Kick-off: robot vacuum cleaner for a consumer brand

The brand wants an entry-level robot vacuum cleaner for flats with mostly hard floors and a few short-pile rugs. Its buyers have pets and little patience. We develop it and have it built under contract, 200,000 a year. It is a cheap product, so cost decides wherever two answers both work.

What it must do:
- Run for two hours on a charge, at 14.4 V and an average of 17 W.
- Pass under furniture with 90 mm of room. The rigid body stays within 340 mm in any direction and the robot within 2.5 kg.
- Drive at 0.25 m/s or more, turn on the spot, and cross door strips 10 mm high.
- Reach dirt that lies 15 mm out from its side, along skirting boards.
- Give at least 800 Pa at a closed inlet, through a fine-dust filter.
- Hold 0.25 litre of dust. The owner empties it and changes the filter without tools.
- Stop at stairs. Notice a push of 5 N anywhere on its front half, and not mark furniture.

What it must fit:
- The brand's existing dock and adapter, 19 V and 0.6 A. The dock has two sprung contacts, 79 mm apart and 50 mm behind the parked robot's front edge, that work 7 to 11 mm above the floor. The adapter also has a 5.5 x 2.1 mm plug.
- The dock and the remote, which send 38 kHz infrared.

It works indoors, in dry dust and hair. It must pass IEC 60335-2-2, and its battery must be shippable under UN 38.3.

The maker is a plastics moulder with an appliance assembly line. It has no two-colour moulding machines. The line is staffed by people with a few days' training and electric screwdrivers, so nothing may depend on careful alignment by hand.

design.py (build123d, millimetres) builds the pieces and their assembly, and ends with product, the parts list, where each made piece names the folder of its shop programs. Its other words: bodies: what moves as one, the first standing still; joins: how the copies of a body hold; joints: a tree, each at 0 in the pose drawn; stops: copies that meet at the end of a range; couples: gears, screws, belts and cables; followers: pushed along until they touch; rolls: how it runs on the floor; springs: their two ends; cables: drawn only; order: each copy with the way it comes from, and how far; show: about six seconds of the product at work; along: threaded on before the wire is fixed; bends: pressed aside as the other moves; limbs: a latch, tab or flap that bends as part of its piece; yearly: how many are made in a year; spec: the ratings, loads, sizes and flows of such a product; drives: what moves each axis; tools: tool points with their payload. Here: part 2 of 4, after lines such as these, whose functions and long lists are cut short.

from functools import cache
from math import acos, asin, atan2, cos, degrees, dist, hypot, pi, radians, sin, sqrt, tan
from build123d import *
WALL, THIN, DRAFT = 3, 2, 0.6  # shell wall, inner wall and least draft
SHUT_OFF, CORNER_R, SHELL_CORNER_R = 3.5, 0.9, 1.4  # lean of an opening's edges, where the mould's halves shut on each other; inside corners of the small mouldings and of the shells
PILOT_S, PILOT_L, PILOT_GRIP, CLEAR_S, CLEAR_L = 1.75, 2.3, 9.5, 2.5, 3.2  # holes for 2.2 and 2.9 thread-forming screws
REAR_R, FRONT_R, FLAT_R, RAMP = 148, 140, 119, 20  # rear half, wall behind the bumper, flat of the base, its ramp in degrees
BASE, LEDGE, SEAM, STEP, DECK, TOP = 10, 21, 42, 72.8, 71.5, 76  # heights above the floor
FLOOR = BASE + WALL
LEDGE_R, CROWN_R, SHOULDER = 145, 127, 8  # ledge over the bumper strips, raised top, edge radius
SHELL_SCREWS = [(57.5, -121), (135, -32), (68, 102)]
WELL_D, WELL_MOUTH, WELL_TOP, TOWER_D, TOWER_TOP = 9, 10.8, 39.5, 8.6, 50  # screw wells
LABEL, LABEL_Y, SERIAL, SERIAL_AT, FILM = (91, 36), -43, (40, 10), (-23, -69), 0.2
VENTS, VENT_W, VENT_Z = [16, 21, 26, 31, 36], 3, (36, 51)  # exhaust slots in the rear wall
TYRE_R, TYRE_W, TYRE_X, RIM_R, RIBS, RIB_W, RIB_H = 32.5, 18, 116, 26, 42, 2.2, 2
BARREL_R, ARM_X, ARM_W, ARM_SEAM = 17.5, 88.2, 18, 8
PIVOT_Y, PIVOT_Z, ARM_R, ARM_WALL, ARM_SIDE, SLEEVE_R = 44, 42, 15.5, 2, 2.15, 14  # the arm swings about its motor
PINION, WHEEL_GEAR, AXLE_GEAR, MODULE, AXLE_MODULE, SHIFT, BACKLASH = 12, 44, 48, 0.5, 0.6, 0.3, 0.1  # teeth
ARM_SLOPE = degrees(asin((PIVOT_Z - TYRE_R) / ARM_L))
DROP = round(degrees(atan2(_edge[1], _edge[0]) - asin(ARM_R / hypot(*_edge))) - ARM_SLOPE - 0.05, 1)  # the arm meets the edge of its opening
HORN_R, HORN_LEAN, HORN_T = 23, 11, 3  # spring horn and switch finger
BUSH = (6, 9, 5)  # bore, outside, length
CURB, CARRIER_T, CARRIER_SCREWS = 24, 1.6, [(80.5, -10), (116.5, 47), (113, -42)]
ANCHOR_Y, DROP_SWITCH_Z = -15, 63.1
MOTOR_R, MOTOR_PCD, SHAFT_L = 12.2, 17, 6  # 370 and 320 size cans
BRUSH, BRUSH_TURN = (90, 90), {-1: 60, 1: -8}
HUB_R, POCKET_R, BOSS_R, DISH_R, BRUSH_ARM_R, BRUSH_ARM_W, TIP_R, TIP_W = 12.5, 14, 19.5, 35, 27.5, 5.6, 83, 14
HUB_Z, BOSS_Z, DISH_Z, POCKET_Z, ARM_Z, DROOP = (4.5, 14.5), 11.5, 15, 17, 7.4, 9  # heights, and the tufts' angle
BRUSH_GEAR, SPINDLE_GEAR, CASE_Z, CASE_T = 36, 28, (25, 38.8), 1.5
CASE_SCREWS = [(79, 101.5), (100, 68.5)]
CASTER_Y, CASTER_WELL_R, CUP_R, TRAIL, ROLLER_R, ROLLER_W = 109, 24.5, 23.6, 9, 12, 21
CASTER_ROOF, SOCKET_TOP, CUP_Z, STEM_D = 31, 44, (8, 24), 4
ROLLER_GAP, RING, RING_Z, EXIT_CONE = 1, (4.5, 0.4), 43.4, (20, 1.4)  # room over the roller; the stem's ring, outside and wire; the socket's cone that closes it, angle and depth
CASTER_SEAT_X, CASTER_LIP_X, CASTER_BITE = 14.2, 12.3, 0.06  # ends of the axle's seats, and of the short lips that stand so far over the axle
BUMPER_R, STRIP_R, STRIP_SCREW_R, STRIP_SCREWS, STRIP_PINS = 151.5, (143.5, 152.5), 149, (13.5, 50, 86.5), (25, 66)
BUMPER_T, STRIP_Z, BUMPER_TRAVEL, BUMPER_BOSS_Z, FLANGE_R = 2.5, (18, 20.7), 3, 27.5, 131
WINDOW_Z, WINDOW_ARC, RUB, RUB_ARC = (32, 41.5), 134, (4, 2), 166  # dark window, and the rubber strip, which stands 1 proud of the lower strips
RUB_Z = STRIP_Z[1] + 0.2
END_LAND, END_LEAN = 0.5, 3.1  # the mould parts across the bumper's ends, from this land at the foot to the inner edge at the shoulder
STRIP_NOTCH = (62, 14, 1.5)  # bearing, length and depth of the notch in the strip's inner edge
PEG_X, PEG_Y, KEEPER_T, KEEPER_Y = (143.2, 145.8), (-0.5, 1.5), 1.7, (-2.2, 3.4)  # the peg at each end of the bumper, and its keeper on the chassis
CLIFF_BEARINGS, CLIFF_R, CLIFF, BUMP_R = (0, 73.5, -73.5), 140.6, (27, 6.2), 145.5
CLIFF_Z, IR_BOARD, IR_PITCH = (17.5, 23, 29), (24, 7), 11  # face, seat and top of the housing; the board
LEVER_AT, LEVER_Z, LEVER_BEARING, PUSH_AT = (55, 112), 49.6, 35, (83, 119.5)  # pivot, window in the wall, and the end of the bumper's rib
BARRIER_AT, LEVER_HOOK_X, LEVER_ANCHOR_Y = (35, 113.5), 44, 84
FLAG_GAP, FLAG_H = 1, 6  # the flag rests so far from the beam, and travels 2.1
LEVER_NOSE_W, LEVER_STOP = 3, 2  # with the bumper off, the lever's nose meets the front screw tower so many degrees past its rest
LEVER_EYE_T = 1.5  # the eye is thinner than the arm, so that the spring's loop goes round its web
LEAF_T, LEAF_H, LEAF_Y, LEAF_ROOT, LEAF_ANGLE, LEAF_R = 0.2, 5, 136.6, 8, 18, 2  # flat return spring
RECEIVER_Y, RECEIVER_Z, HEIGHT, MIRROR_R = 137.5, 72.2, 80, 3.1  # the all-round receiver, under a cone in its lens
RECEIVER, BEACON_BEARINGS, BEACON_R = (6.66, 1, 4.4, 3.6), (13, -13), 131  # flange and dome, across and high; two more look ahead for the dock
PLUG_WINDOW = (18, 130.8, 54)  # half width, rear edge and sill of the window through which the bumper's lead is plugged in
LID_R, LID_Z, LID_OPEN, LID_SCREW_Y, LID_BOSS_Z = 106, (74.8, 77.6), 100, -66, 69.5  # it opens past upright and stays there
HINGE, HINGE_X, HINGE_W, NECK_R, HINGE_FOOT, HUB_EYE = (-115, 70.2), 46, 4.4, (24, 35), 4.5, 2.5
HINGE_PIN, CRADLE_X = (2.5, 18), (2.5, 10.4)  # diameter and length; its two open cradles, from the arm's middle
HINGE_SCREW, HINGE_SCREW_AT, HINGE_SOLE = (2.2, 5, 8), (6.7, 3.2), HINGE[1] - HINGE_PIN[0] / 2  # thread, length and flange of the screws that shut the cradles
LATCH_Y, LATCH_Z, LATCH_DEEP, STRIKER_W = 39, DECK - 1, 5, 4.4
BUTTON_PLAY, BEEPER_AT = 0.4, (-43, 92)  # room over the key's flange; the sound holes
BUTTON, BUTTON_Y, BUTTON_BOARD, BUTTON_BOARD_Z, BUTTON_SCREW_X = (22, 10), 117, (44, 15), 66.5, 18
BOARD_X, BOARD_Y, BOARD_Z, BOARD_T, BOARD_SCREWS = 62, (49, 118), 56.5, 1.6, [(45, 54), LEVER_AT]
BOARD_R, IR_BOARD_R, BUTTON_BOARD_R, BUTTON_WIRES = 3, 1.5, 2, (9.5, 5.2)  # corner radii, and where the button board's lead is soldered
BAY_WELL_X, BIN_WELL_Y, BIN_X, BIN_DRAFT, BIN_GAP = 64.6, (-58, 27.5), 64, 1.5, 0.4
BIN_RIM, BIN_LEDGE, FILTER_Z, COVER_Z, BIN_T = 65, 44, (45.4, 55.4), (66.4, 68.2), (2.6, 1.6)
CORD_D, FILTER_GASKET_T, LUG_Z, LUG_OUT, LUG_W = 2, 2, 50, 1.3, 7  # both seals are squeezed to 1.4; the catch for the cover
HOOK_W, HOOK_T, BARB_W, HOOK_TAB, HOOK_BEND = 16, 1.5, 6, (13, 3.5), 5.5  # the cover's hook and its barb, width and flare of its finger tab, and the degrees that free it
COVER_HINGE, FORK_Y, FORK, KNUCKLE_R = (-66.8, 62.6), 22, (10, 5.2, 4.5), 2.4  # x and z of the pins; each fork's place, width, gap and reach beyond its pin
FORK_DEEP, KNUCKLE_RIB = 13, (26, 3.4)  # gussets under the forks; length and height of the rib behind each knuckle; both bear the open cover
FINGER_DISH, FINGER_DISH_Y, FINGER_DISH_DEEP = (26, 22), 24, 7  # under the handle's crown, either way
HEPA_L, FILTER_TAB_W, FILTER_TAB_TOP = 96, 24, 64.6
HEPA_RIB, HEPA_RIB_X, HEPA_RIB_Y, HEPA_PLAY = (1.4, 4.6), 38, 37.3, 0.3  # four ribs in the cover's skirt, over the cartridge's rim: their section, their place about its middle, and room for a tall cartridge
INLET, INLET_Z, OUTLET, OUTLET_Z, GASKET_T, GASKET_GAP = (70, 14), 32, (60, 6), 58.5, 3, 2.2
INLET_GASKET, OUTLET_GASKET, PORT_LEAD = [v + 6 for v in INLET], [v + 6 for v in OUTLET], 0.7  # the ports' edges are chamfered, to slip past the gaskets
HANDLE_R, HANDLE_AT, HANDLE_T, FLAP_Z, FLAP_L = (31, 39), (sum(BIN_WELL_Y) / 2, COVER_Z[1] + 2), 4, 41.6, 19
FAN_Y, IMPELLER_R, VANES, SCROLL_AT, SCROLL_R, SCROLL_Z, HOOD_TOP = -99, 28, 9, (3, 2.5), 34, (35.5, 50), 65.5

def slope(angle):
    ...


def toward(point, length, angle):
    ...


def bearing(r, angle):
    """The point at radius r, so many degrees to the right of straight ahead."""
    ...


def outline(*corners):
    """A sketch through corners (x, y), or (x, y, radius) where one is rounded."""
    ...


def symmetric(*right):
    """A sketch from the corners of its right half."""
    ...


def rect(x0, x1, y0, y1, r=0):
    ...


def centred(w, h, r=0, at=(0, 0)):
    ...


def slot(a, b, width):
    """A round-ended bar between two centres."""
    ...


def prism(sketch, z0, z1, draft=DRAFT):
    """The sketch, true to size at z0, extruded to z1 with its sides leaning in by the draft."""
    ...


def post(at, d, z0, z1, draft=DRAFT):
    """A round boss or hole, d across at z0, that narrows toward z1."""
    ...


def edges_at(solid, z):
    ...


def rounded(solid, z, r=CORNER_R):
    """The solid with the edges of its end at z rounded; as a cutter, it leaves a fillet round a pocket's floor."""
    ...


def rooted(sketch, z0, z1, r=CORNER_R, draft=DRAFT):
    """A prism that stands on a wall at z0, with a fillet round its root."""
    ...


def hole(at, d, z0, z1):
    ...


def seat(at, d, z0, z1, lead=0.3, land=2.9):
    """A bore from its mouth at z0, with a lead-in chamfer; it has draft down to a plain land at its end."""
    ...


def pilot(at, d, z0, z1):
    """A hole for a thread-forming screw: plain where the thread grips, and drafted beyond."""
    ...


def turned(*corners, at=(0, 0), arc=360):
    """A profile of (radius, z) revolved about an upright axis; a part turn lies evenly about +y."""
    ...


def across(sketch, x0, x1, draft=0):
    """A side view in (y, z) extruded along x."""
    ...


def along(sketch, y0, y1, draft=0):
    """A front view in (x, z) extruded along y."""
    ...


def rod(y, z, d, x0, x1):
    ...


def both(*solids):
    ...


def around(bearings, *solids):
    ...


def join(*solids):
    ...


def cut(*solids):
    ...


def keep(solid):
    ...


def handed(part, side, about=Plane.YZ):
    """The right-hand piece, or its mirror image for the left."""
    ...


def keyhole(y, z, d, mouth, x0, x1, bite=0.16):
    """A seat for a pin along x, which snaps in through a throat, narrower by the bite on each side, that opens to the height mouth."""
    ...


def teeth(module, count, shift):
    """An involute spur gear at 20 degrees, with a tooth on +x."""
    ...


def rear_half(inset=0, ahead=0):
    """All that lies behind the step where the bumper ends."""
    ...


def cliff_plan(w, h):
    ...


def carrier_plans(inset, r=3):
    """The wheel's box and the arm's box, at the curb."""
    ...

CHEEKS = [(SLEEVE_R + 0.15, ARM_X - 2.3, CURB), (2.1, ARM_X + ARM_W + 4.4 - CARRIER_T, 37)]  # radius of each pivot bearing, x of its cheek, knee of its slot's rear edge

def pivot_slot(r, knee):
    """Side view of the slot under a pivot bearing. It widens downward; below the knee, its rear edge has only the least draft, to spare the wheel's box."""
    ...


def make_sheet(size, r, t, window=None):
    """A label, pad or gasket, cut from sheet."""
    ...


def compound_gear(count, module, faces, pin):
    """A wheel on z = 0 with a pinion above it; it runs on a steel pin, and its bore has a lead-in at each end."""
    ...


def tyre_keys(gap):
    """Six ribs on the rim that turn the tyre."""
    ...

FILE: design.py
def make_tyre():
    """Two staggered rows of cross ribs, with a band between them."""
    half, root, bore = TYRE_W / 2, TYRE_R - RIB_H, RIM_R - 0.6  # it is stretched onto the rim
    crest = sqrt(TYRE_R**2 - (RIB_W / 2) ** 2)
    rib = symmetric((RIB_W / 2 + 0.3, root - 0.5), (RIB_W / 2, crest))
    with BuildPart() as tyre:
        join(turned((bore, half), (root - 0.15, half), (root, 1), (TYRE_R - 0.4, 0.9), (TYRE_R - 0.35, 0), (TYRE_R - 0.4, -0.9), (root, -1), (root - 0.15, -half), (bore - TYRE_W * slope(DRAFT), -half)))
        join(*around([360 * k / RIBS for k in range(RIBS)], prism(rib, 0, half), Rot(0, 0, 180 / RIBS) * prism(rib, 0, -half)))
        cut(*tyre_keys(0.02))
    return tyre.part


def horn_at(turn=0):
    """Where the spring hooks into the horn, as (y, z)."""
    return toward((PIVOT_Y, PIVOT_Z), HORN_R, 90 - HORN_LEAN + turn)


SPRING_X, SPRING_Z = ARM_X + HORN_T / 2, round(horn_at()[1], 1)
DROP_SWITCH, PLUNGER_OUT, PLUNGER_PRESS = (12.8, 6.5, 5.8), 2.2, 1.45  # it trips at 0.8 and bottoms at 2.1
DROP_SWITCH_X = ARM_X + ARM_W - HORN_T / 2 - 3.5
PLUNGER_Y = PIVOT_Y - (DROP_SWITCH_Z + 0.6 - PIVOT_Z) * slope(DROP - HORN_LEAN) - 2.5 / cos(radians(DROP - HORN_LEAN)) + PLUNGER_PRESS
DROP_SWITCH_Y = PLUNGER_Y - PLUNGER_OUT - DROP_SWITCH[1] / 2


def carrier_form(inset, foot, r=3):
    """The arch over the wheel and the sloping roof over the arm, which is the arm's upper stop."""
    wheel, arm = carrier_plans(inset, r)
    top, lift = 2 * TYRE_R + 1.3 + CARRIER_T - inset, (BARREL_R + CARRIER_T - inset) / cos(radians(ARM_SLOPE))
    roof = lambda y: (y, PIVOT_Z + lift + (y - PIVOT_Y) * slope(ARM_SLOPE))
    arch = outline((-38 + inset, foot - 1), (-38 + inset, top, 36 - inset), (44 - inset, top, 42 - inset), (44 - inset, foot - 1))
    side = outline((-23 + inset, foot - 1), (*roof(-23 + inset), 16 - inset), (*roof(64 - inset), 14 - inset), (64 - inset, foot - 1))
    return [prism(wheel, foot, TOP) & across(arch, 80, 135), prism(arm, foot, TOP) & across(side, 80, 135)]


def carrier_room():
    """The inside of both boxes, with a fillet round their side walls."""
    foot = CURB - 0.01
    rims = lambda box: [edge for face in box.faces() if abs(face.normal_at().X) > 0.9 for edge in face.edges() if edge not in edges_at(box, foot)]
    return [box.solid().fillet(CARRIER_T / 2, rims(box)) for box in carrier_form(CARRIER_T, foot, CARRIER_T)]


def pivot_bearings():
    """The two bearings with their slots; they run out through the cheeks to a leaning face."""
    reach = prism(carrier_plans(-1.7)[1], CURB, TOP, SHUT_OFF)
    return [(rod(PIVOT_Y, PIVOT_Z, 2 * r, x - 2, x + CARRIER_T + 2) + across(pivot_slot(r, knee), x - 2, x + CARRIER_T + 2)) & reach for r, x, knee in CHEEKS]


def make_wheel_carrier(side):
    shelf, boxes = DROP_SWITCH_Z - DROP_SWITCH[2] / 2, carrier_form(0, CURB)
    with BuildPart() as carrier:
        join(*boxes)
        seam = [edge for edge in carrier.edges() if all(box.shell().distance_to(edge @ 0.5) < 1e-3 for box in boxes)]
        fillet([edge for edge in seam if CURB + 1 < (edge @ 0.5).Z and (edge @ 0.5).Y < PIVOT_Y - 20], CARRIER_T / 2)  # where the boxes meet, clear of the pivot
        # screw ears, the spring's anchor and the shelf for the drop switch
        join(*[prism(slot(at, toward(at, 7, a), 8), CURB, CURB + 2.4, 1) for at, a in zip(CARRIER_SCREWS, (0, 270, 90))])
        join(prism(rect(SPRING_X - 1.2, SPRING_X + 1.2, ANCHOR_Y - 6, ANCHOR_Y + 2), 36, SPRING_Z + 2), prism(centred(DROP_SWITCH[0], DROP_SWITCH[1] - 1, 0.5, (DROP_SWITCH_X, DROP_SWITCH_Y)), 50, shelf))
        join(across(outline((ANCHOR_Y, 40), (ANCHOR_Y + 34, 50), (ANCHOR_Y + 34, 57), (ANCHOR_Y, SPRING_Z - 3.8)), SPRING_X - 1, SPRING_X + 1) & prism(centred(1.9, 80, 0, (SPRING_X, 0)), 40, TOP))
        join(*[hole((DROP_SWITCH_X + way * 3.25, DROP_SWITCH_Y - 1), 1.9, shelf - 1, shelf + 5) for way in (-1, 1)])
        cut(*carrier_room())
        # the two pivot bearings, which the chassis closes from below, and the slots for horn and finger
        cut(*pivot_bearings())
        cut(*[prism(rect(x - 0.5, x + HORN_T + 0.5, PIVOT_Y - 8, PIVOT_Y + 8.5), 56.5, TOP, 0) for x in (ARM_X, ARM_X + ARM_W - HORN_T)])
        cut(prism(rect(SPRING_X - 2, SPRING_X + 2, ANCHOR_Y - 2, ANCHOR_Y - 0.4), SPRING_Z - 1, TOP, -2), *[hole(at, CLEAR_L, CURB, CURB + 3) for at in CARRIER_SCREWS])
    return handed(carrier.part, side)


def make_coil(outer, wire, length):
    with BuildPart() as coil:
        with BuildSketch():
            Circle(outer / 2)
            Circle(outer / 2 - wire, mode=Mode.SUBTRACT)
        extrude(amount=length)
    return coil.part


WHEEL_SPRING = (6.5, 0.9, round(horn_at()[0] - 2.55 - (ANCHOR_Y + 2), 1))  # outside, wire, fitted length
LEVER_SPRING = (3.8, 0.4, 13)
WHEEL_HOOKS, LEVER_HOOKS = 4, 2.8  # how far a spring's two hooks together reach past the drawn coil, to their seats; they are not drawn


def make_wheel_spring():
    return make_coil(*WHEEL_SPRING)


def make_lever_spring():
    return make_coil(*LEVER_SPRING)


# ---------------------------------------------------------------- side brushes

BRUSH_TRAIN = (-90, 142, -79)  # directions from the spindle to the second gear, on to the first, on to the motor
BRUSH_STAGE = MODULE * (PINION + BRUSH_GEAR) / 2
BRUSH_PIN_2 = toward(BRUSH, MODULE * (PINION + SPINDLE_GEAR) / 2, BRUSH_TRAIN[0])
BRUSH_PIN_1 = toward(BRUSH_PIN_2, BRUSH_STAGE, BRUSH_TRAIN[1])
BRUSH_MOTOR = toward(BRUSH_PIN_1, BRUSH_STAGE, BRUSH_TRAIN[2])
BRUSH_GEAR_FACES, BRUSH_GEAR_TOPS, SPINDLE_Z, BRUSH_MOTOR_TURN = (0, 2.5, 7), (38.3, 34), (8, 27, 30.2), -8
ARM_ROOT, ARM_PEG = 7.6, (0, 9.8)  # where each arm leaves the dome
NOSE_Z, LID_TOP, BRUSH_SEAL = 15.6, CASE_Z[1] + 2, (5.6, 12, 0.5)  # the seal is a thin greased washer that just wipes the spindle
BRUSH_BUSH_Z, BRUSH_PIN, BRUSH_PIN_Z = (NOSE_Z, SPINDLE_Z[1] - 0.2 - BUSH[2]), (1.5, 16), 23.7  # two bushes, one from each side; the gear pins and their feet
THRUST_PAD, SPINDLE_FLOAT = toward(BRUSH, 2.8, 42), 0.15  # a post in the lid stops the spindle 0.75 short of the first gear's pinion


def case_rooms():
    return [(BRUSH, 15.8), (BRUSH_PIN_2, 19.8), (BRUSH_PIN_1, 19.8), (BRUSH_MOTOR, 21.8)]


def case_plan(grow, ears=False):
    with BuildSketch() as plan:
        for at, d in case_rooms():
            with Locations(at):
                Circle(d / 2 + grow)
        if ears:
            add([slot(at, pin, 6.4) for at, pin in zip(CASE_SCREWS, (BRUSH_PIN_1, BRUSH_PIN_2))])
    return plan.face()


def make_brush_case(side):
    low, high = CASE_Z
    with BuildPart() as case:
        join(*[rounded(post(at, d + 2 * CASE_T - 0.2, high - 2.4, low, 1.2), low, CORNER_R + CASE_T) for at, d in case_rooms()], prism(case_plan(CASE_T, True), high, high - 2.4, 1.5), post(BRUSH, 12, low, NOSE_Z, 1))
        cut(*[rounded(post(at, d + 0.2, high, low + 1.6, 1.2), low + 1.6) for at, d in case_rooms()])
        for at, top in zip((BRUSH_PIN_1, BRUSH_PIN_2), BRUSH_GEAR_TOPS):  # both pins stand in the case, so that each gear is located as it is dropped on
            shoulder = top - BRUSH_GEAR_FACES[2] - 0.2
            join(post(at, 4.2, low + 1, shoulder, 1), post(at, 4, low, BRUSH_PIN_Z - 1, 1))
            cut(seat(at, BRUSH_PIN[0] - 0.02, shoulder, BRUSH_PIN_Z, 0.2))
        cut(seat(BRUSH, BUSH[1] - 0.09, low + 1.6, BRUSH_BUSH_Z[1], land=2.4), seat(BRUSH, BUSH[1] - 0.09, NOSE_Z, NOSE_Z + BUSH[2], 0.2, 2.4), post(BRUSH, BUSH[0] + 1.2, NOSE_Z, low, 2),
            *[hole(at, CLEAR_S, high - 3, high) for at in CASE_SCREWS])
    return handed(case.part, side)


def make_brush_lid(side):
    high = CASE_Z[1]
    with BuildPart() as lid:
        join(prism(case_plan(CASE_T, True), high, LID_TOP, 0), post(BRUSH_PIN_1, 3.8, high, BRUSH_GEAR_TOPS[0] + 0.2, 1), post(BRUSH_PIN_2, 4, high, BRUSH_GEAR_TOPS[1] + 0.2, 1))
        join(post(THRUST_PAD, 2.8, SPINDLE_Z[2] + SPINDLE_FLOAT, high, -1))
        join(*[post(toward(at, d / 2 - 1, a), 2, high, high - 1.6, 3) for (at, d), a in zip(case_rooms()[:2], (45, 0))])  # pegs that locate it in the case
        cut(*[seat(at, BRUSH_PIN[0] + 0.1, top + 0.2, high + 1.05, 0.45) for at, top in zip((BRUSH_PIN_1, BRUSH_PIN_2), BRUSH_GEAR_TOPS)], hole(BRUSH_MOTOR, 6.5, high - 1, LID_TOP),
            *[hole(toward(BRUSH_MOTOR, way * MOTOR_PCD / 2, BRUSH_MOTOR_TURN), 2.2, high - 1, LID_TOP) for way in (-1, 1)], *[hole(at, CLEAR_S, high, LID_TOP) for at in CASE_SCREWS])
    return handed(lid.part, side)


def make_brush_gear():
    return compound_gear(BRUSH_GEAR, MODULE, BRUSH_GEAR_FACES, 1.5)


def spindle_flats(gap, z0, z1):
    """The end of the spindle: two flats drive the brush."""
    return post((0, 0), BUSH[0] - 0.4 + gap, z1, z0, 1) & prism(centred(4.7 + gap, 10), z1, z0, 1)


def make_spindle():
    end, under, top = SPINDLE_Z
    with BuildPart() as spindle:
        extrude(Pos(0, 0, under) * teeth(MODULE, SPINDLE_GEAR, -SHIFT), top - under)
        join(hole((0, 0), BUSH[0] - 0.15, under, BRUSH_BUSH_Z[1]), post((0, 0), BUSH[0] - 0.15, BRUSH_BUSH_Z[1], end + 5), spindle_flats(0, end, end + 5))
        cut(pilot((0, 0), 2, end, end + 7), post((0, 0), 3, top, end + 8), turned((2.9, top), (4.9, top), (4.8, under + 2), (3, under + 2)))
    return spindle.part


def make_brush_seal():
    with BuildPart() as seal:
        with BuildSketch():
            Circle(BRUSH_SEAL[1] / 2)
            Circle(BRUSH_SEAL[0] / 2, mode=Mode.SUBTRACT)
        extrude(amount=BRUSH_SEAL[2])
    return seal.part


def brush_arm_root():
    """A dovetail that stands in the hub; the arm points along +y."""
    return symmetric((BRUSH_ARM_W / 2 + 0.6, ARM_ROOT), (BRUSH_ARM_W / 2, ARM_ROOT + 2.4), (BRUSH_ARM_W / 2, HUB_R + 1))


def make_brush_hub():
    (low, high), end = HUB_Z, SPINDLE_Z[0]
    with BuildPart() as hub:
        join(turned((0, low), (5, low, 14), (HUB_R, low + 3.4, 1.5), (HUB_R - 0.1, high), (HUB_R - 1.5, high), (HUB_R - 1.6, 10.8), (4.6, 10.8), (4.5, high), (0, high)))
        cut(*around((60, 180, 300), prism(symmetric((1.6, 5.8), (4.6, 9.4)), 11, 7.6, 2)), *around((0, 120, 240), prism(rect(-2.2, 2.2, 4.8, ARM_ROOT - 1.2), 11, 7, 2)))
        cut(*around((0, 120, 240), prism(brush_arm_root(), ARM_Z + 1.8, low - 1, -DRAFT)))
        join(*around((0, 120, 240), hole(ARM_PEG, 2.2, ARM_Z + 2, ARM_Z)))
        cut(spindle_flats(0.1, end, end + 5), seat((0, 0), BUSH[0] + 0.1, high, end + 5), post((0, 0), 6, low - 1, end - 1.4, 3), hole((0, 0), 2.7, low, end))
    return hub.part


DROOPED = Pos(0, HUB_R, ARM_Z) * Rot(-DROOP, 0, 0)


def make_tuft(bent=True):
    """A flat bunch of nylon bristles along +y, fused at its root and bent up by the floor; drawn as nine strands"""
    start, length = BRUSH_ARM_R - HUB_R, TIP_R - HUB_R
    lift, free = length * slope(DROOP) - (ARM_Z - 0.5) / cos(radians(DROOP)), length - start
    radius = (free**2 + lift**2) / (2 * lift)
    bow = rod(start, radius, 2 * radius + 0.8, -TIP_W, TIP_W) - rod(start, radius, 2 * radius - 0.8, -TIP_W, TIP_W)
    with BuildPart() as tuft:
        for k in range(-4, 5):
            root, tip = 0.44 * k, TIP_W / 9 * k
            join(prism(outline((root - 0.21, start + 1), (root + 0.21, start + 1), (tip + 0.55, length), (tip - 0.55, length)), -1, lift + 1, 0))
        keep(bow if bent else prism(centred(2 * TIP_W, 2 * TIP_R), -0.4, 0.4, 0))
        join(prism(rect(-2, 2, start - 8, start + 1), -0.7, 0.7, 0))
    return tuft.part


def make_brush_arm(pocket=True):
    """A soft sleeve, moulded on the tuft."""
    start = BRUSH_ARM_R - HUB_R
    with BuildPart() as arm:
        join(DROOPED * prism(centred(BRUSH_ARM_W, start + 2, 0, (0, start / 2 - 1)), -1.5, 1.5, 0), prism(brush_arm_root(), ARM_Z - 1.2, ARM_Z + 1.8, 0))
        cut(hole(ARM_PEG, 2.3, ARM_Z + 2, ARM_Z - 0.2))
        if pocket:
            cut(DROOPED * prism(rect(-2, 2, start - 8, start + 1), -0.7, 0.7, 0))
    return arm.part


# ---------------------------------------------------------------- caster: about its swivel axis

STEM_Z = (23.2, 29.4, CASTER_ROOF, SOCKET_TOP + 3.4)  # foot, collar from and to, tip
STEM_GROOVE = (3.2, RING_Z - 0.35, RING_Z + 0.25)  # diameter, from, to; the ring closes to 4 in it, inside the socket's 4.2


def cup_dome(inset):
    low, high = CUP_Z
    return turned((0, low + inset), (CUP_R - 0.15 - inset, low + inset, 14.5 - inset), (CUP_R - inset, high + inset), (0, high + inset))


def roller_box(grow, top):
    half = ROLLER_W / 2 + 0.7 + grow
    return prism(rect(-half, half, TRAIL - ROLLER_R - 0.9 - grow, CUP_R + 3, 2), 0, top, 1)


def roller_pocket(grow):
    """The opening for the roller, kept inside the cup's rim, with a fillet round its roof."""
    roof = 2 * ROLLER_R + 1 + grow
    return rounded(roller_box(grow, roof), roof) & rounded(post((0, 0), 2 * (CUP_R - 1.4 + grow), 0, roof), roof)


def cup_room():
    """The inside of the dome, with a fillet where it meets the roller's box."""
    dome, box = cup_dome(1.6), roller_box(1.3, CASTER_ROOF)
    room = (dome - box).solid()
    seam = [edge for edge in room.edges() if all(form.shell().distance_to(edge @ 0.5) < 1e-3 for form in (dome, box))]
    return room.fillet(CORNER_R, [edge for edge in seam if edge not in edges_at(room, CUP_Z[1] + 1.6)])


def make_caster_cup():
    foot, collar = STEM_Z[:2]
    with BuildPart() as cup:
        join(cup_dome(0))
        cut(cup_room())
        cheeks = prism(rect(-15.4, 15.4, TRAIL - 3, TRAIL + 3), 0, ROLLER_R + 3.4, 1)
        join(roller_pocket(1.3) & (cup_dome(0.1) + post((0, 0), 2 * CUP_R - 0.4, CUP_Z[1], 40, 1)), cheeks & cup_dome(0.1))
        cut(roller_pocket(0), prism(centred(ROLLER_W + 1.2, 20, 0, (0, CUP_R)), 0, CUP_Z[1] - 4.4, 1))
        join(post((0, 0), 7.8, 2 * ROLLER_R + 2, collar, 1), post((0, 0), 7.8, 2 * ROLLER_R + 2, foot - 0.4, 1))
        cut(rod(TRAIL, ROLLER_R, 2 * (ROLLER_R + ROLLER_GAP) - 0.1, -5, 5) & post((0, 0), 9, foot - 1, collar))  # the stem's boss is hollowed to clear the roller
        cut(seat((0, 0), STEM_D - 0.06, collar, foot - 1), keyhole(TRAIL, ROLLER_R, 2, CUP_Z[0] - 1, -CASTER_LIP_X, CASTER_LIP_X, CASTER_BITE))
        cut(*both(keyhole(TRAIL, ROLLER_R, 2, CUP_Z[0] - 1, CASTER_LIP_X, CASTER_SEAT_X, 0)))  # no lips beside the stiff end walls
        cut(prism(symmetric((12, TRAIL - 11, 3), (19.5, TRAIL, 9), (12, TRAIL + 11, 3)), 0, ROLLER_R - 2.4, 2))  # finger room at the axle's ends
    return cup.part


def make_caster_label():
    with BuildPart() as label:
        join(cup_dome(-FILM) & (Pos(0, 21, 0) * Rot(0, 0, 180) * turned((27, 0), (38.5, 0), (38.5, 20), (27, 20), arc=48)))
        cut(cup_dome(0))
    return label.part


def make_caster_roller():
    half = ROLLER_W / 2
    with BuildPart() as roller:
        with BuildSketch(Plane.XZ):
            with BuildLine():
                ThreePointArc((ROLLER_R - 2.5, half - 1), (ROLLER_R, 0), (ROLLER_R - 2.5, 1 - half))
                for way in (-1, 1):
                    Polyline([(r, way * z) for r, z in ((ROLLER_R - 2.5, half - 1), (ROLLER_R - 3.8, half - 1), (ROLLER_R - 3.95, 1), (3, 1), (2.8, half), (1.4, half), (1.2, half - 0.3), (1.1, 3.6), (1.1, 0))])
            make_face()
        revolve(axis=Axis.Z)
    return roller.part


def stem_profile(groove=True):
    """A knurled foot, a thrust collar, and a groove for the ring that snaps over the socket."""
    (foot, under, over, tip), r, (root, z0, z1) = STEM_Z, STEM_D / 2, STEM_GROOVE
    neck = [(r, z0), (root / 2, z0), (root / 2, z1), (r, z1)] if groove else []
    return [(0, foot), (r - 0.3, foot), (r, foot + 0.4), (r, under), (3.2, under), (3.5, under + 0.3), (3.5, over - 0.3), (3.2, over), (r, over), *neck, (r, tip - 0.8), (r - 0.5, tip), (0, tip)]


def make_caster_stem():
    with BuildPart() as stem:
        revolve(Plane.XZ * outline(*stem_profile()), Axis.Z)
    return stem.part


# ---------------------------------------------------------------- bumper and sensors

def bumper_window(far):
    """The window's opening, which widens outward."""
    (low, high), flare = WINDOW_Z, (far - LEDGE_R) * slope(4)
    return turned((LEDGE_R, low), (far, low - flare), (far, high + flare), (LEDGE_R, high), arc=WINDOW_ARC)


def ahead_of_step(more=0, draft=-DRAFT):
    return prism(rear_half(ahead=BUMPER_TRAVEL + 0.8 + more), STRIP_Z[0] - 1, TOP + 1, draft)


def end_cone():
    """It crosses the bumper's wall from the outside at the foot to the inside at the shoulder; inside it, each end is set back and has its draft the other way."""
    return post((0, 0), 2 * (BUMPER_R - END_LAND), STRIP_Z[1], TOP - SHOULDER, END_LEAN)


def bumper_profile(inset):
    """Up the wall, round the shoulder and in along the flange, which rises a little."""
    foot, top, r = STRIP_Z[1], TOP - 0.1 - inset, BUMPER_R - inset
    return [(r, foot), (r - (top - foot) * slope(DRAFT), top - (BUMPER_R - FLANGE_R) * slope(2), SHOULDER - inset), (FLANGE_R, top)]


def bumper_form(inset):
    *wall, (r, z) = bumper_profile(inset)
    return Rot(0, 0, 180) * turned((0, STRIP_Z[1]), *wall, (r, z), (0, z))


def bumper_wall():
    return turned(*bumper_profile(0), *reversed(bumper_profile(BUMPER_T)), arc=200)


def make_bumper():
    foot = STRIP_Z[1]
    with BuildPart() as bumper:
        join(bumper_wall())
        cut(ahead_of_step(), ahead_of_step(1.2, DRAFT) & end_cone(), bumper_window(160))
        join(*both(*[post(bearing(STRIP_SCREW_R, a), 4.5, foot, BUMPER_BOSS_Z, -DRAFT) for a in STRIP_SCREWS]))
        join(*both(prism(rect(PUSH_AT[0] - 0.6, PUSH_AT[0] + 0.6, PUSH_AT[1], PUSH_AT[1] + 8), LEVER_Z - 3, TOP, -DRAFT) & bumper_form(BUMPER_T / 2)))  # ribs that push the levers
        cut(*both(*[pilot(bearing(STRIP_SCREW_R, a), PILOT_S, foot, BUMPER_BOSS_Z - 0.8) for a in STRIP_SCREWS]), hole((0, RECEIVER_Y), 9, STEP, TOP + 1))
    return bumper.part


def make_bumper_window():
    with BuildPart() as window:
        join(bumper_wall() & bumper_window(160))
    return window.part


def make_rub_strip():
    """A flat rubber strip, stuck round the bumper's foot; the lower strips guard its edge."""
    low, (high, thick) = RUB_Z, RUB
    with BuildPart() as strip:
        join(turned((BUMPER_R, low), (BUMPER_R + thick, low), (BUMPER_R + thick, low + high), (BUMPER_R, low + high), arc=RUB_ARC))
    return strip.part


def make_bumper_strip(side):
    """One half of the lower strip. Its inner edge runs under the chassis's ledge, and the peg at its end stands in the chassis's keeper."""
    (inner, outer), (low, high), relief = STRIP_R, STRIP_Z, BUMP_R + BUMPER_TRAVEL
    with BuildPart() as strip:
        join(turned((inner, low + 1), (inner + 1.2, low), (outer, low, 1), (outer, high), (inner, high), arc=200) & prism(rect(0.1, 160, -20, 160), 0, 30, 0))
        join(prism(rect(*PEG_X, *PEG_Y), low + 1, LEDGE + 2.5, 0))
        cut(ahead_of_step(), prism(symmetric((14, relief), (27, relief - 9)), 0, 30, 0), hole(BRUSH, 2 * POCKET_R + 9.6, 0, 30))
        cut(*around(CLIFF_BEARINGS[1:2], prism(outline((-27.5, 138), (-13, relief + 0.5, 12), (8, relief + 1.8, 40), (22, relief - 0.6, 6), (30, 138)), 0, 30, 0)))
        cut(*around(STRIP_NOTCH[:1], prism(centred(STRIP_NOTCH[1], 2 * STRIP_NOTCH[2], 0.5, (0, inner)), low - 0.1, low + 1.4, 3)))
        for a in STRIP_SCREWS:
            cut(post(bearing(STRIP_SCREW_R, a), 4.8, low - 1, low + 1.5, 2), hole(bearing(STRIP_SCREW_R, a), CLEAR_S, low, high))
        cut(*[post(bearing(STRIP_SCREW_R, a), 3.2, low - 0.2, low + 0.8, 35) for a in STRIP_PINS])
    return handed(strip.part, side)


LEAF_LEG = 27.3  # from the bend to the tip
LEVER_HOOK_Y = LEVER_ANCHOR_Y + 4 + LEVER_SPRING[2] + 0.05


def make_leaf_spring():
    """A flat strip: its middle lies inside the top shell's wall, its legs come out through two slots and press on the bumper."""
    root = (LEAF_ROOT, LEAF_Y)
    tip, back = toward(root, LEAF_LEG, LEAF_ANGLE), toward(root, LEAF_T / cos(radians(LEAF_ANGLE / 2)), LEAF_ANGLE / 2 - 90)
    right = [(*root, LEAF_R), tip, toward(tip, LEAF_T, LEAF_ANGLE - 90), (*back, LEAF_R + LEAF_T)]
    with BuildPart() as leaf:
        extrude(symmetric(*right), LEAF_H)
    return leaf.part


def make_bumper_lever():
    """About its pivot; turned over, it serves the other side. Its paddle faces straight ahead, so that it feels only its own end of the bumper."""
    local = lambda x, y: (x - LEVER_AT[0], y - LEVER_AT[1])
    face, elbow, hook = local(PUSH_AT[0], PUSH_AT[1] - 0.05), local(BARRIER_AT[0], BARRIER_AT[1] - 8.5), local(LEVER_HOOK_X, LEVER_HOOK_Y)
    flag = rect(elbow[0] - 1.2, elbow[0] + 1.2, elbow[1], BARRIER_AT[1] - FLAG_GAP - LEVER_AT[1])
    tower, beside = local(*SHELL_SCREWS[2]), (TOWER_D + LEVER_NOSE_W) / 2
    nose = toward((0, 0), sqrt(hypot(*tower) ** 2 - beside**2), degrees(atan2(tower[1], tower[0]) - asin(beside / hypot(*tower))) - LEVER_STOP)
    with BuildPart() as lever:
        with BuildSketch(Plane.XY.offset(-1.5)):
            add([slot((0, 0), (face[0] - 1, face[1] - 2.8), 5), rect(face[0] - 3.3, face[0] + 3.3, face[1] - 4.5, face[1], 0.8)])
            add([slot((0, 0), (hook[0], elbow[1]), 4), slot((hook[0], elbow[1]), elbow, 4)])
            add(slot((0, 0), nose, LEVER_NOSE_W))  # it keeps the sprung lever under its notch while the top shell goes on
        extrude(amount=3)
        extrude(rect(hook[0] - 2, hook[0] + 2, hook[1], elbow[1]), LEVER_EYE_T / 2, both=True)
        join(post((0, 0), 8.6, 0, 6.6), post((0, 0), 8.6, 0, -6.6), prism(flag, 0, FLAG_H / 2), prism(flag, 0, -FLAG_H / 2))
        cut(seat((0, 0), 4.75, 6.6, 0, land=6.6), seat((0, 0), 4.75, -6.6, 0, land=6.6), hole((hook[0], hook[1] + 2), 1.6, -2, 2))
    return lever.part


def cliff_lens_plan():
    return centred(10, 3.6, 0.4, (0, -0.1))

def make_cliff_housing():
    """Two light tunnels with a wall between them; the infrared board lies on top."""
    face, under, top = CLIFF_Z
    with BuildPart() as housing:
        join(prism(cliff_plan(CLIFF[0] - 0.2, CLIFF[1] - 0.2), under, face), prism(Pos(0, -0.3) * cliff_plan(CLIFF[0] + 1.4, CLIFF[1] + 0.9), under, top))
        join(*both(prism(rect(IR_BOARD[0] / 2 + 0.05, IR_BOARD[0] / 2 + 1.6, -3.6, 0.6), top - 1, top + BOARD_T, 0)))
        cut(*both(prism(Pos(5.6, 0) * cliff_lens_plan(), face, face + 1.5, 0), prism(centred(9, 3, 0, (5.6, -0.1)), face + 1.5, top - 6.5, -DRAFT), prism(centred(10.4, 4.8, 0, (5.9, -0.3)), top, top - 6.5)))
        cut(prism(centred(4, 4.6, 0, (0, -0.3)), top, top - 1.2))  # room for the lead's solder joints
    return housing.part


def make_cliff_lens():
    with BuildPart() as lens:
        extrude(cliff_lens_plan(), 1.5)
    return lens.part


def make_receiver_lens():
    """The polished cone in its top turns level beams from all sides down onto the receiver, by total reflection."""
    seat_z, foot, bore, roof = TOP - 0.1, RECEIVER_Z + RECEIVER[1], RECEIVER[2] / 2 + 0.05, RECEIVER_Z + RECEIVER[3] + 0.1
    cone = [(MIRROR_R, HEIGHT), (0.3, HEIGHT - MIRROR_R + 0.3), (0, HEIGHT - MIRROR_R + 0.3)]
    with BuildPart() as lens:
        join(turned((4.48, foot), (4.48, seat_z), (6, seat_z), (5.9, HEIGHT, 0.6), *cone, (0, roof), (bore, roof, 0.6), (bore + 0.05, foot)))
    return lens.part


# ---------------------------------------------------------------- circuit boards, bare

def bare_board(w, h, r, holes=(), at=(0, 0)):
    with BuildPart() as board:
        extrude(centred(w, h, r, at), BOARD_T)
        if holes:
            with Locations(*holes):
                Hole(1.35)
    return board.part


def make_main_board():
    return bare_board(2 * BOARD_X, BOARD_Y[1] - BOARD_Y[0], BOARD_R, [(s * x, y) for x, y in BOARD_SCREWS for s in (-1, 1)], (0, sum(BOARD_Y) / 2))


def make_infrared_board():
    return bare_board(*IR_BOARD, IR_BOARD_R)


def make_button_board():
    return bare_board(*BUTTON_BOARD, BUTTON_BOARD_R, [(s * BUTTON_SCREW_X, 0) for s in (-1, 1)])


# ---------------------------------------------------------------- top shell and lid

def bin_well(grow):
    return rect(-BAY_WELL_X - grow, BAY_WELL_X + grow, BIN_WELL_Y[0] - grow, BIN_WELL_Y[1] + grow, 6 + grow)


def well_pockets(grow):
    """Plan and floor of the pockets for the bin's two forks, at the left, and its hook, at the right. The wrong way round, the bin lands on the deck."""
    forks = [(rect(COVER_HINGE[0] - FORK[2] - 0.8 - grow, 4 - BIN_X, y - FORK[0] / 2 - 1 - grow, y + FORK[0] / 2 + 1 + grow, 1 + grow), COVER_HINGE[1] - FORK_DEEP - grow) for y in FORKS]
    return [*forks, (rect(BIN_X - 4, BIN_X + 8.6 + grow, BIN_MID - HOOK_W / 2 - 1.8 - grow, BIN_MID + HOOK_W / 2 + 1.8 + grow, 1 + grow), LUG_Z - 9 - grow)]


def top_form(inset):
    """The rear half with its round shoulder, and the front half, stepped down under the bumper's flange."""
    lean = lambda r, z: r - inset - (z - LEDGE) * slope(DRAFT)
    foot, step, top = SEAM - bool(inset), STEP - inset, TOP - inset
    rear = turned((0, foot), (lean(REAR_R, foot), foot), (lean(REAR_R, top), top, SHOULDER - inset), (0, top))
    front = turned((0, foot), (lean(FRONT_R, foot), foot), (lean(FRONT_R, step), step, max(3 - inset, SHELL_CORNER_R)), (CROWN_R - inset + 0.3, step), (CROWN_R - inset - 0.6, top), (0, top))
    return [front, rear & prism(rear_half(inset + 0.3), SEAM - 2, TOP + 1)]


HINGE_BOSSES = [(HINGE_X + way * HINGE_SCREW_AT[0], HINGE[0] + HINGE_SCREW_AT[1]) for way in (-1, 1)]


def hinge_slot():
    """The round-topped slot for a hinge pin; it is open below, so that the mould needs no side action."""
    (y, z), r, half = HINGE, HINGE_PIN[0] / 2, HINGE_PIN[1] / 2 + 0.2
    return across(outline((y - r - 0.06, HINGE_SOLE), (y + r + 0.06, HINGE_SOLE), (y + r + 0.02, z + r, r), (y - r - 0.02, z + r, r)), HINGE_X - half, HINGE_X + half)


def shell_notches():
    """The notches for duct and fan, the levers, the flat spring and the exhaust; all widen downward."""
    notch = lambda plan, top, foot=SEAM - 1: prism(plan, top, foot, -SHUT_OFF)
    half, vent = INLET[0] / 2 + 4.5, VENT_W / 2 - 0.45
    return [notch(rect(-half, half, BIN_WELL_Y[1] - 1.5, BIN_WELL_Y[1] + 4), INLET_Z + 12.6, FLOOR), notch(rect(-35, 35, BIN_WELL_Y[0] - 4, BIN_WELL_Y[0] + 1), HOOD_TOP + 1.5, FLOOR),
            *both(*around([LEVER_BEARING], notch(rect(-10.8, 10.8, 133, FRONT_R), LEVER_Z + 2.2)), notch(rect(LEAF_ROOT + 0.1, LEAF_ROOT + 7.9, 133, FRONT_R), SEAM + LEAF_H + 0.2)),
            *[notch(rect(x - vent, x + vent, -sqrt(REAR_R**2 - (x - vent) ** 2), -138), VENT_Z[1]) for x in VENTS]]


def plug_window():
    half, rear, sill = PLUG_WINDOW
    return prism(rect(-half, half, rear + (STEP - sill) * slope(SHUT_OFF), FRONT_R + 2), sill, STEP + 1, -SHUT_OFF)


@cache
def make_top_shell():
    under, hy = DECK - WALL, HINGE[0]
    with BuildPart() as room:
        join(*top_form(WALL))
        # the lid's recess, the bin's well, screw bosses, the hinge pins' cradles and the button board's bosses
        cut(post((0, 0), 2 * LID_R + 7, under, TOP, -10), rooted(bin_well(THIN - WALL * slope(BIN_DRAFT)), under, FLOOR + 0.5, SHELL_CORNER_R, BIN_DRAFT))
        cut(*both(*[post(at, 5.9, TOWER_TOP, TOP, -DRAFT) for at in SHELL_SCREWS], post((BUTTON_SCREW_X, BUTTON_Y), 4.8, BUTTON_BOARD_Z + BOARD_T, TOP, -1)))
        cradles = both(prism(outline((CRADLE_X[0], -2.6), (CRADLE_X[1], -2.6, 1.6), (CRADLE_X[1], 2.6, 1.6), (CRADLE_X[0], 2.6)), HINGE_SOLE, TOP, -DRAFT))
        cut(*both(*[Pos(HINGE_X, hy) * cradle for cradle in cradles], *[post(at, 4.8, HINGE_SOLE, TOP, -DRAFT) for at in HINGE_BOSSES]))
        cut(*around((20, 48, -20, -48), prism(rect(-0.7, 0.7, LID_R - 14, REAR_R), under - 0.6, TOP, -1)))
        cut(*around((112, 126, 140, -112, -126, -140), prism(rect(-0.6, 0.6, LID_R - 8, REAR_R), under - 8, TOP, -DRAFT)), *around((170, 190), prism(rect(-0.7, 0.7, LID_R + 2, REAR_R), under - 1, TOP, -1)))
    with BuildPart() as shell:
        join(*top_form(0))
        cut(room.part)
        join(prism(bin_well(THIN), DECK, FLOOR + 0.5, BIN_DRAFT), *[prism(plan, DECK, z, BIN_DRAFT) for plan, z in well_pockets(THIN)])
        cut(rounded(post((0, 0), 2 * LID_R + 1.6, DECK, TOP + 1, -14), DECK, SHELL_CORNER_R), prism(bin_well(0), DECK, FLOOR, BIN_DRAFT), *[prism(plan, DECK, z, BIN_DRAFT) for plan, z in well_pockets(0)])
        cut(*shell_notches())
        # openings for the hinge arms, the latch, the beeper, the button and the bumper's plug; pin slots and pilot holes
        cut(*both(prism(rect(HINGE_X - 3.7, HINGE_X + 3.7, hy + NECK_R[0] - 2.2, LID_SCREW_Y + 4, 1), under - 1, DECK + 1, -2), hinge_slot(), *[pilot(at, PILOT_S, HINGE_SOLE, TOP - 1.5) for at in HINGE_BOSSES]))
        cut(prism(centred(14.4, 10.4, 1.2, (0, LATCH_Y)), LATCH_Z, DECK + 1, 0), *[hole(toward(BEEPER_AT, r, a), 1.6, under - 1, DECK + 1) for r, a in [(0, 0), *((3.2, a) for a in range(0, 360, 60))]])
        cut(prism(centred(12.15, 8.15, 0.5, (0, LATCH_Y)), DECK + 1, under - 1, 0), prism(centred(BUTTON[0] + 0.5, BUTTON[1] + 0.5, BUTTON[1] / 2 + 0.25, (0, BUTTON_Y)), TOP - WALL - 1, TOP + 1, -1), plug_window())
        cut(*both(*[pilot(at, PILOT_L, TOWER_TOP, TOP - WALL - 1.5) for at in SHELL_SCREWS], pilot((BUTTON_SCREW_X, BUTTON_Y), PILOT_S, BUTTON_BOARD_Z + BOARD_T, TOP - 1.8)))
    return shell.part


def striker_plan():
    """Side view of the peg under the lid; the latch's jaws close on its neck."""
    tip = LATCH_Z - LATCH_DEEP
    return Pos(LATCH_Y, 0) * symmetric((0.8, tip), (1.8, tip + 1.2), (1.8, tip + 1.8), (1.2, tip + 2.2), (1.2, tip + 3), (1.7, tip + 3.6), (1.9, LID_Z[0] + 0.5))


def make_lid():
    """It rests on its latch, clear of the deck, so that a push can free it."""
    under, top = LID_Z
    with BuildPart() as lid:
        join(turned((0, under), (LID_R, under), (LID_R - 0.06, top, 1.5), (0, top)))
        join(*both(post((HINGE_X, LID_SCREW_Y), 5.2, LID_BOSS_Z, under + 0.5, -1)), across(striker_plan(), -STRIKER_W / 2, STRIKER_W / 2, 1))
        cut(*both(pilot((HINGE_X, LID_SCREW_Y), PILOT_S, LID_BOSS_Z, top - 1.8)))
    return lid.part


def make_hinge_arm():
    """A gooseneck about the hinge pin; x is the robot's y, y its z. With the lid open, its spoke lies flat under the deck."""
    (inner, outer), (hy, hz) = NECK_R, HINGE
    under, seat_v, boss, stop = LID_Z[0] - hz, LID_BOSS_Z - hz, LID_SCREW_Y - hy, DECK - WALL - hz - 0.02
    sole = seat_v - HINGE_FOOT
    with BuildPart() as arm:
        with BuildSketch() as side:
            Circle(outer)
            Circle(inner, mode=Mode.SUBTRACT)
            add(outline((0, 0), toward((0, 0), 50, -LID_OPEN - 12), (50, -50), (50, under), (10, under)), mode=Mode.INTERSECT)
            with BuildSketch(mode=Mode.PRIVATE) as spoke:
                add(outline((0.8, HUB_EYE - 0.3), (-1.2, 0.6 - HUB_EYE), (8, -8), (18, -13), (outer, -14.5), (outer, stop), (11, stop)))
                Circle(outer, mode=Mode.INTERSECT)
            add(Rot(0, 0, -LID_OPEN) * spoke.sketch)
            add(outline((outer - 4, sole), (boss, sole), (boss, seat_v), (boss - 3.2, seat_v), (boss - 6, under), (outer - 4, under)))
            Circle(HUB_EYE)
            Circle(HINGE_PIN[0] / 2 + 0.08, mode=Mode.SUBTRACT)
            for corner in (toward((0, 0), inner, degrees(asin(stop / inner)) - LID_OPEN), (sqrt(outer**2 - sole**2), sole)):
                fillet(side.vertices().sort_by_distance(corner)[0], 2)
        extrude(amount=HINGE_W / 2, both=True)
        join(Plane.XZ * hole((boss, 0), 6.4, -seat_v, -sole))
        cut(Plane.XZ * hole((boss, 0), CLEAR_S, -seat_v, -sole))
    return arm.part


def make_button():
    """A clear key that stands on the switch, and also carries the lamps' light."""
    under = TOP - WALL - BUTTON_PLAY
    with BuildPart() as button:
        join(prism(centred(*BUTTON, BUTTON[1] / 2), under, TOP, 1), prism(centred(BUTTON[0] + 2.4, BUTTON[1] + 2, BUTTON[1] / 2 + 1), under - 1.2, under, 0))
        cut(prism(centred(BUTTON[0] - 3, BUTTON[1] - 3, BUTTON[1] / 2 - 1.5), under - 1.2, TOP - 1.6, 1))
        join(post((0, 0), 2.6, BUTTON_BOARD_Z + BOARD_T + 2.5, TOP - 1, -1))
    return button.part


# ---------------------------------------------------------------- dust bin and air path

def bin_wall(z, way):
    """The y of the bin's front (1) or rear (-1) face at that height."""
    return BIN_WELL_Y[way > 0] - way * (BIN_GAP + (DECK - z) * slope(BIN_DRAFT))


def bin_plan(inset, z=BIN_RIM):
    x = BIN_X - inset - (BIN_RIM - z) * slope(BIN_DRAFT)
    return rect(-x, x, bin_wall(z, -1) + inset, bin_wall(z, 1) - inset, 7 - inset - (BIN_RIM - z) * slope(BIN_DRAFT))


BIN_MID = sum(BIN_WELL_Y) / 2
FORKS = (BIN_MID + FORK_Y, BIN_MID - FORK_Y)
HOOK_X = BIN_X + LUG_OUT + 0.15
_heel = (-BIN_X - COVER_HINGE[0], COVER_Z[0] - COVER_HINGE[1])
COVER_OPEN = round(180 - degrees(asin((BIN_RIM - COVER_HINGE[1]) / hypot(*_heel)) + atan2(_heel[1], _heel[0])) - 0.1, 1)  # its edge meets the forks
FLAP_Y = bin_wall(FLAP_Z - FLAP_L, 1) - BIN_T[0] - 0.62
FLAP_X = INLET[0] / 2 + 2


def bin_port(size, z, y0, y1):
    return along(centred(*size, 1.5, (0, z)), y0, y1, 1)


def port_mouth(size, z, way):
    """The chamfer round a port in the bin's front (1) or rear (-1) face."""
    face, grow = bin_wall(z, way), PORT_LEAD + 0.5
    return along(centred(size[0] + 2 * grow, size[1] + 2 * grow, 1.5 + grow, (0, z)), face + way * 0.5, face - way * (PORT_LEAD + 0.4), 45)


def cover_pin_hole(d, y0, y1):
    return Plane.XZ * hole(COVER_HINGE, d, -y0, -y1)


def bin_fork(y):
    """Two cheeks under the rim, for one of the cover's knuckles."""
    (x, z), (wide, gap, reach) = COVER_HINGE, FORK
    side = outline((1 - BIN_X, BIN_RIM), (x - reach, BIN_RIM), (x - reach + 0.1, z - 1.6, 2), (1 - BIN_X, z - FORK_DEEP))
    cheeks = [prism(rect(x - reach - 1, 2 - BIN_X, *sorted((y + way * gap / 2, y + way * wide / 2))), BIN_RIM, z - FORK_DEEP - 1) for way in (-1, 1)]
    return [along(side, y - wide, y + wide) & cheek for cheek in cheeks]


def lug_room():
    """It holds the lug, and widens toward the rim."""
    return prism(rect(BIN_X - 2, BIN_X + LUG_OUT + 0.2, BIN_MID - LUG_W / 2, BIN_MID + LUG_W / 2), LUG_Z, BIN_RIM, -SHUT_OFF)


def bin_lug():
    """A long ramp under the rim, which the cover's hook rides down."""
    ramp = outline((BIN_X - 1, BIN_RIM), (BIN_X + 0.2, BIN_RIM), (BIN_X + LUG_OUT, LUG_Z + 1), (BIN_X + LUG_OUT - 0.02, LUG_Z), (BIN_X - 1, LUG_Z))
    return along(ramp, BIN_MID - 7, BIN_MID + 7) & lug_room()


def make_bin():
    with BuildPart() as tub:
        join(prism(bin_plan(0), BIN_RIM, FLOOR, BIN_DRAFT))
        chamfer(tub.faces().sort_by(Axis.Z)[0].edges(), 1)  # it leads the bin past the gaskets
        cut(prism(bin_plan(BIN_T[1]), BIN_RIM, BIN_LEDGE, BIN_DRAFT), rounded(prism(bin_plan(BIN_T[0], BIN_LEDGE), BIN_LEDGE, FLOOR + 2, BIN_DRAFT), FLOOR + 2, BIN_T[0] / 2))
        # slit forks that the flap snaps into, the forks of the cover's hinge, and the lug for its hook
        join(*both(prism(rect(FLAP_X + 0.4, FLAP_X + 2.2, FLAP_Y - 2.4, FLAP_Y + 1.8), BIN_LEDGE - 0.7, FLOOR + 1, -DRAFT) & prism(bin_plan(0.5), BIN_RIM, FLOOR, BIN_DRAFT)), *[cheek for y in FORKS for cheek in bin_fork(y)], bin_lug())
        cut(*[cover_pin_hole(1.98, y - FORK[0] / 2, y + FORK[0] / 2) for y in FORKS], port_mouth(INLET, INLET_Z, 1), port_mouth(OUTLET, OUTLET_Z, -1))
        cut(*both(keyhole(FLAP_Y, FLAP_Z, 2, BIN_LEDGE - 0.6, FLAP_X, FLAP_X + 3), prism(rect(FLAP_X, FLAP_X + 3, FLAP_Y - 0.6, FLAP_Y + 0.6), FLAP_Z, FLAP_Z - 5, 1)))
        cut(bin_port(INLET, INLET_Z, BIN_WELL_Y[1], BIN_WELL_Y[1] - 6), bin_port(OUTLET, OUTLET_Z, BIN_WELL_Y[0], BIN_WELL_Y[0] + 4))
    return tub.part


def make_bin_flap():
    """It hangs from its rod; the air opens it, and it falls shut when the fan stops."""
    with BuildPart() as flap:
        join(prism(rect(-FLAP_X + 0.2, FLAP_X - 0.2, -FLAP_L, 0), -0.6, 0.6, 0), rod(0, 0, 1.85, -FLAP_X - 2.4, FLAP_X + 2.4))
    return flap.part


def filter_pocket():
    return (HEPA_L, BIN_WELL_Y[1] - BIN_WELL_Y[0] - 10.4)


def make_filter_frame():
    """A finger well and a tab at each end lift it out; notches beside the tabs bare the cartridge's ends."""
    (low, high), (w, h) = FILTER_Z, filter_pocket()
    wall, half = (w / 2, w / 2 + 1.8), FILTER_TAB_W / 2
    with BuildPart() as frame:
        join(prism(bin_plan(BIN_T[1] + 0.2, high), high, low, BIN_DRAFT))
        join(*both(prism(rect(wall[0] + 0.15, wall[1] - 0.15, BIN_MID - half + 0.1, BIN_MID + half - 0.1), high, FILTER_TAB_TOP)))
        pocket, well = (rounded(prism(plan, low + 1.6, high, -DRAFT), low + 1.6) for plan in (centred(w, h, 2, (0, BIN_MID)), rect(wall[1], BIN_X - 4.4, BIN_MID - h / 2, BIN_MID + h / 2, 2)))
        cut(pocket, *both(well))
        cut(*both(*[prism(centred(4, 18, 0, (sum(wall) / 2, BIN_MID + way * (half + 9.5))), high - 4, high, -2) for way in (-1, 1)]))
        with BuildSketch(Plane.XY.offset(low)):
            with Locations((0, BIN_MID)), GridLocations((w - 3) / 4, (h - 5) / 2, 4, 2):
                RectangleRounded((w - 3) / 4 - 2, (h - 5) / 2 - 2, 1.5)
        extrude(amount=2, mode=Mode.SUBTRACT)
    return frame.part


def filter_gasket_sizes():
    """Outside, corner radius and window: it lies on the bin's ledge, and keeps dust from passing the filter by."""
    size = bin_plan(BIN_T[1] + 0.1, BIN_LEDGE).bounding_box().size
    return (round(size.X, 1), round(size.Y, 1)), 5, (round(size.X - 8, 1), round(size.Y - 8, 1))


def make_filter_gasket():
    size, r, window = filter_gasket_sizes()
    return make_sheet(size, r, FILTER_GASKET_T, window)


def make_bin_seal():
    """Sponge cord, joined to a ring over the middle of the bin's rim."""
    path = bin_plan(BIN_T[1] / 2).outer_wire()
    with BuildPart() as seal:
        with BuildSketch(Plane(path @ 0, z_dir=path % 0)):
            Circle(CORD_D / 2)
        sweep(path=path)
    return seal.part


def hook_tab():
    """Front view of the flared end of the cover's hook, which a fingertip pulls aside."""
    z, flare = LUG_Z - 2.5, HOOK_TAB[1]
    return outline((HOOK_X + 0.3, z), (HOOK_X + 0.3, z - 1.5), (HOOK_X + flare - 0.6, z - flare - 0.9), (HOOK_X + flare + 0.4, z - flare), (HOOK_X + 1.2, z - 0.5), (HOOK_X + 1.2, z))


def hook_slot():
    """The slot in the hook, over its barb."""
    return prism(rect(BIN_X, 2 * BIN_X, BIN_MID - BARB_W / 2 - 0.2, BIN_MID + BARB_W / 2 + 0.2), LUG_Z, COVER_Z[0], 0)


def make_bin_cover():
    """It is hinged to the bin's left end and hooked at the right."""
    (under, top), (hy, hz), lug, foot = COVER_Z, HANDLE_AT, HANDLE_R[1] + 0.3, FILTER_Z[1]
    (px, pz), rear, outside = COVER_HINGE, bin_wall(BIN_RIM, -1), HOOK_X + HOOK_T
    dishes = [(0, BIN_MID + way * FINGER_DISH_Y) for way in (-1, 1)]
    with BuildPart() as cover:
        # a deep skirt, open at the hinge, stiffens it and holds the filter frame down; a rib bridges the notch at the outlet
        join(prism(bin_plan(0), under, top, 0), rooted(bin_plan(BIN_T[1] + 0.25), under, foot, draft=BIN_DRAFT))
        cut(rounded(prism(bin_plan(BIN_T[1] + 2), under, foot - 1, -DRAFT), under), prism(rect(-OUTLET[0] / 2 - 1, OUTLET[0] / 2 + 1, rear, rear + 5), OUTLET_Z + OUTLET[1] / 2 + 0.5, foot - 1, -1))
        cut(prism(rect(-BIN_X, 8 - BIN_X, *BIN_WELL_Y), under, foot - 1, -2))
        join(rooted(rect(8 - BIN_X, BIN_X - 3, rear + 11, rear + 12.4), under, under - 6))
        # four ribs keep the cartridge in its pocket against the air
        join(*both(*[prism(centred(*HEPA_RIB, 0, (HEPA_RIB_X, BIN_MID + way * HEPA_RIB_Y)), under, foot + HEPA_PLAY) for way in (-1, 1)]))
        # a finger dish under the handle's crown, either way
        floor = top - FINGER_DISH_DEEP
        join(*[rounded(rooted(centred(FINGER_DISH[0] + 2.4, FINGER_DISH[1] + 2.4, 10.2, at), under, floor - 1.8, draft=20), floor - 1.8, CORNER_R + 1.8) for at in dishes])
        cut(*[rounded(prism(centred(*FINGER_DISH, 9, at), top, floor, 20), floor) for at in dishes])
        # the long slotted hook, with its barb and finger tab
        strap = lambda x0, x1, half: rect(x0, x1, BIN_MID - half, BIN_MID + half)
        barb = outline((HOOK_X + 0.5, LUG_Z), (BIN_X + 0.15, LUG_Z), (BIN_X + 0.2, LUG_Z - 0.5), (HOOK_X + 0.5, LUG_Z - 3))
        join(prism(strap(HOOK_X, outside, HOOK_W / 2), under, LUG_Z - 3), prism(strap(BIN_X - 1, outside, HOOK_W / 2), under, top, 0),
             along(barb, BIN_MID - BARB_W, BIN_MID + BARB_W) & prism(strap(BIN_X - 1, BIN_X + 4, BARB_W / 2), LUG_Z, LUG_Z - 3, 1), along(hook_tab(), BIN_MID - HOOK_TAB[0] / 2, BIN_MID + HOOK_TAB[0] / 2))
        cut(hook_slot())
        # the two knuckles, which run out in ribs, and the lugs for the handle
        r, half, end, crest = KNUCKLE_R, FORK[1] / 2 - 0.25, KNUCKLE_RIB[0] - BIN_X, top + KNUCKLE_RIB[1]
        knuckle = outline((end, top), (4 - BIN_X, crest, 6), (px - r, crest, 2), (px - r - 0.1, under), (px - r, pz - r, r - 0.1), (px + r - 0.1, pz - r, r - 0.1), (px + r, under), (end, under))
        join(*[along(knuckle, y - half - 1, y + half + 1) & (prism(plan, under, crest + 1) + prism(plan, under, pz - r - 1)) for y in FORKS for plan in [rect(px - r - 1, end + 1, y - half, y + half)]])
        join(*both(across(outline((hy - 4, top), (hy + 4, top), (hy + 2.2, hz + 2.4, 1.8), (hy - 2.2, hz + 2.4, 1.8)), lug, lug + 3) & prism(rect(lug, lug + 3, hy - 5, hy + 5), top, hz + 3, 1)))
        cut(*both(rod(hy, hz, 2.15, lug, lug + 3)), *[cover_pin_hole(2.2, y - half, y + half) for y in FORKS])
    return cover.part


def make_bin_handle():
    """About its pins, over the middle of the bin; it lies flat on the cover either way, and its inner edge is a wedge that a fingertip gets under."""
    (inner, outer), half = HANDLE_R, HANDLE_T / 2
    upper = [(inner, 0), (inner + 0.05, 0.5), (inner + 2.4, half), (outer - 0.7, half), (outer - 0.1, half - 0.6), (outer, 0)]
    with BuildPart() as handle:
        join(Rot(0, 0, 180) * turned(*upper, *[(r, -z) for r, z in reversed(upper[1:-1])], arc=180))
        join(*both(across(outline((-2, -half), (half, -half, half), (half, half, half), (-2, half)), inner - 0.1, outer + 0.1)))
        cut(*both(rod(0, 0, 1.98, outer - 6.6, outer + 1)))
    return handle.part


def duct_face(z):
    return bin_wall(z, 1) + GASKET_GAP
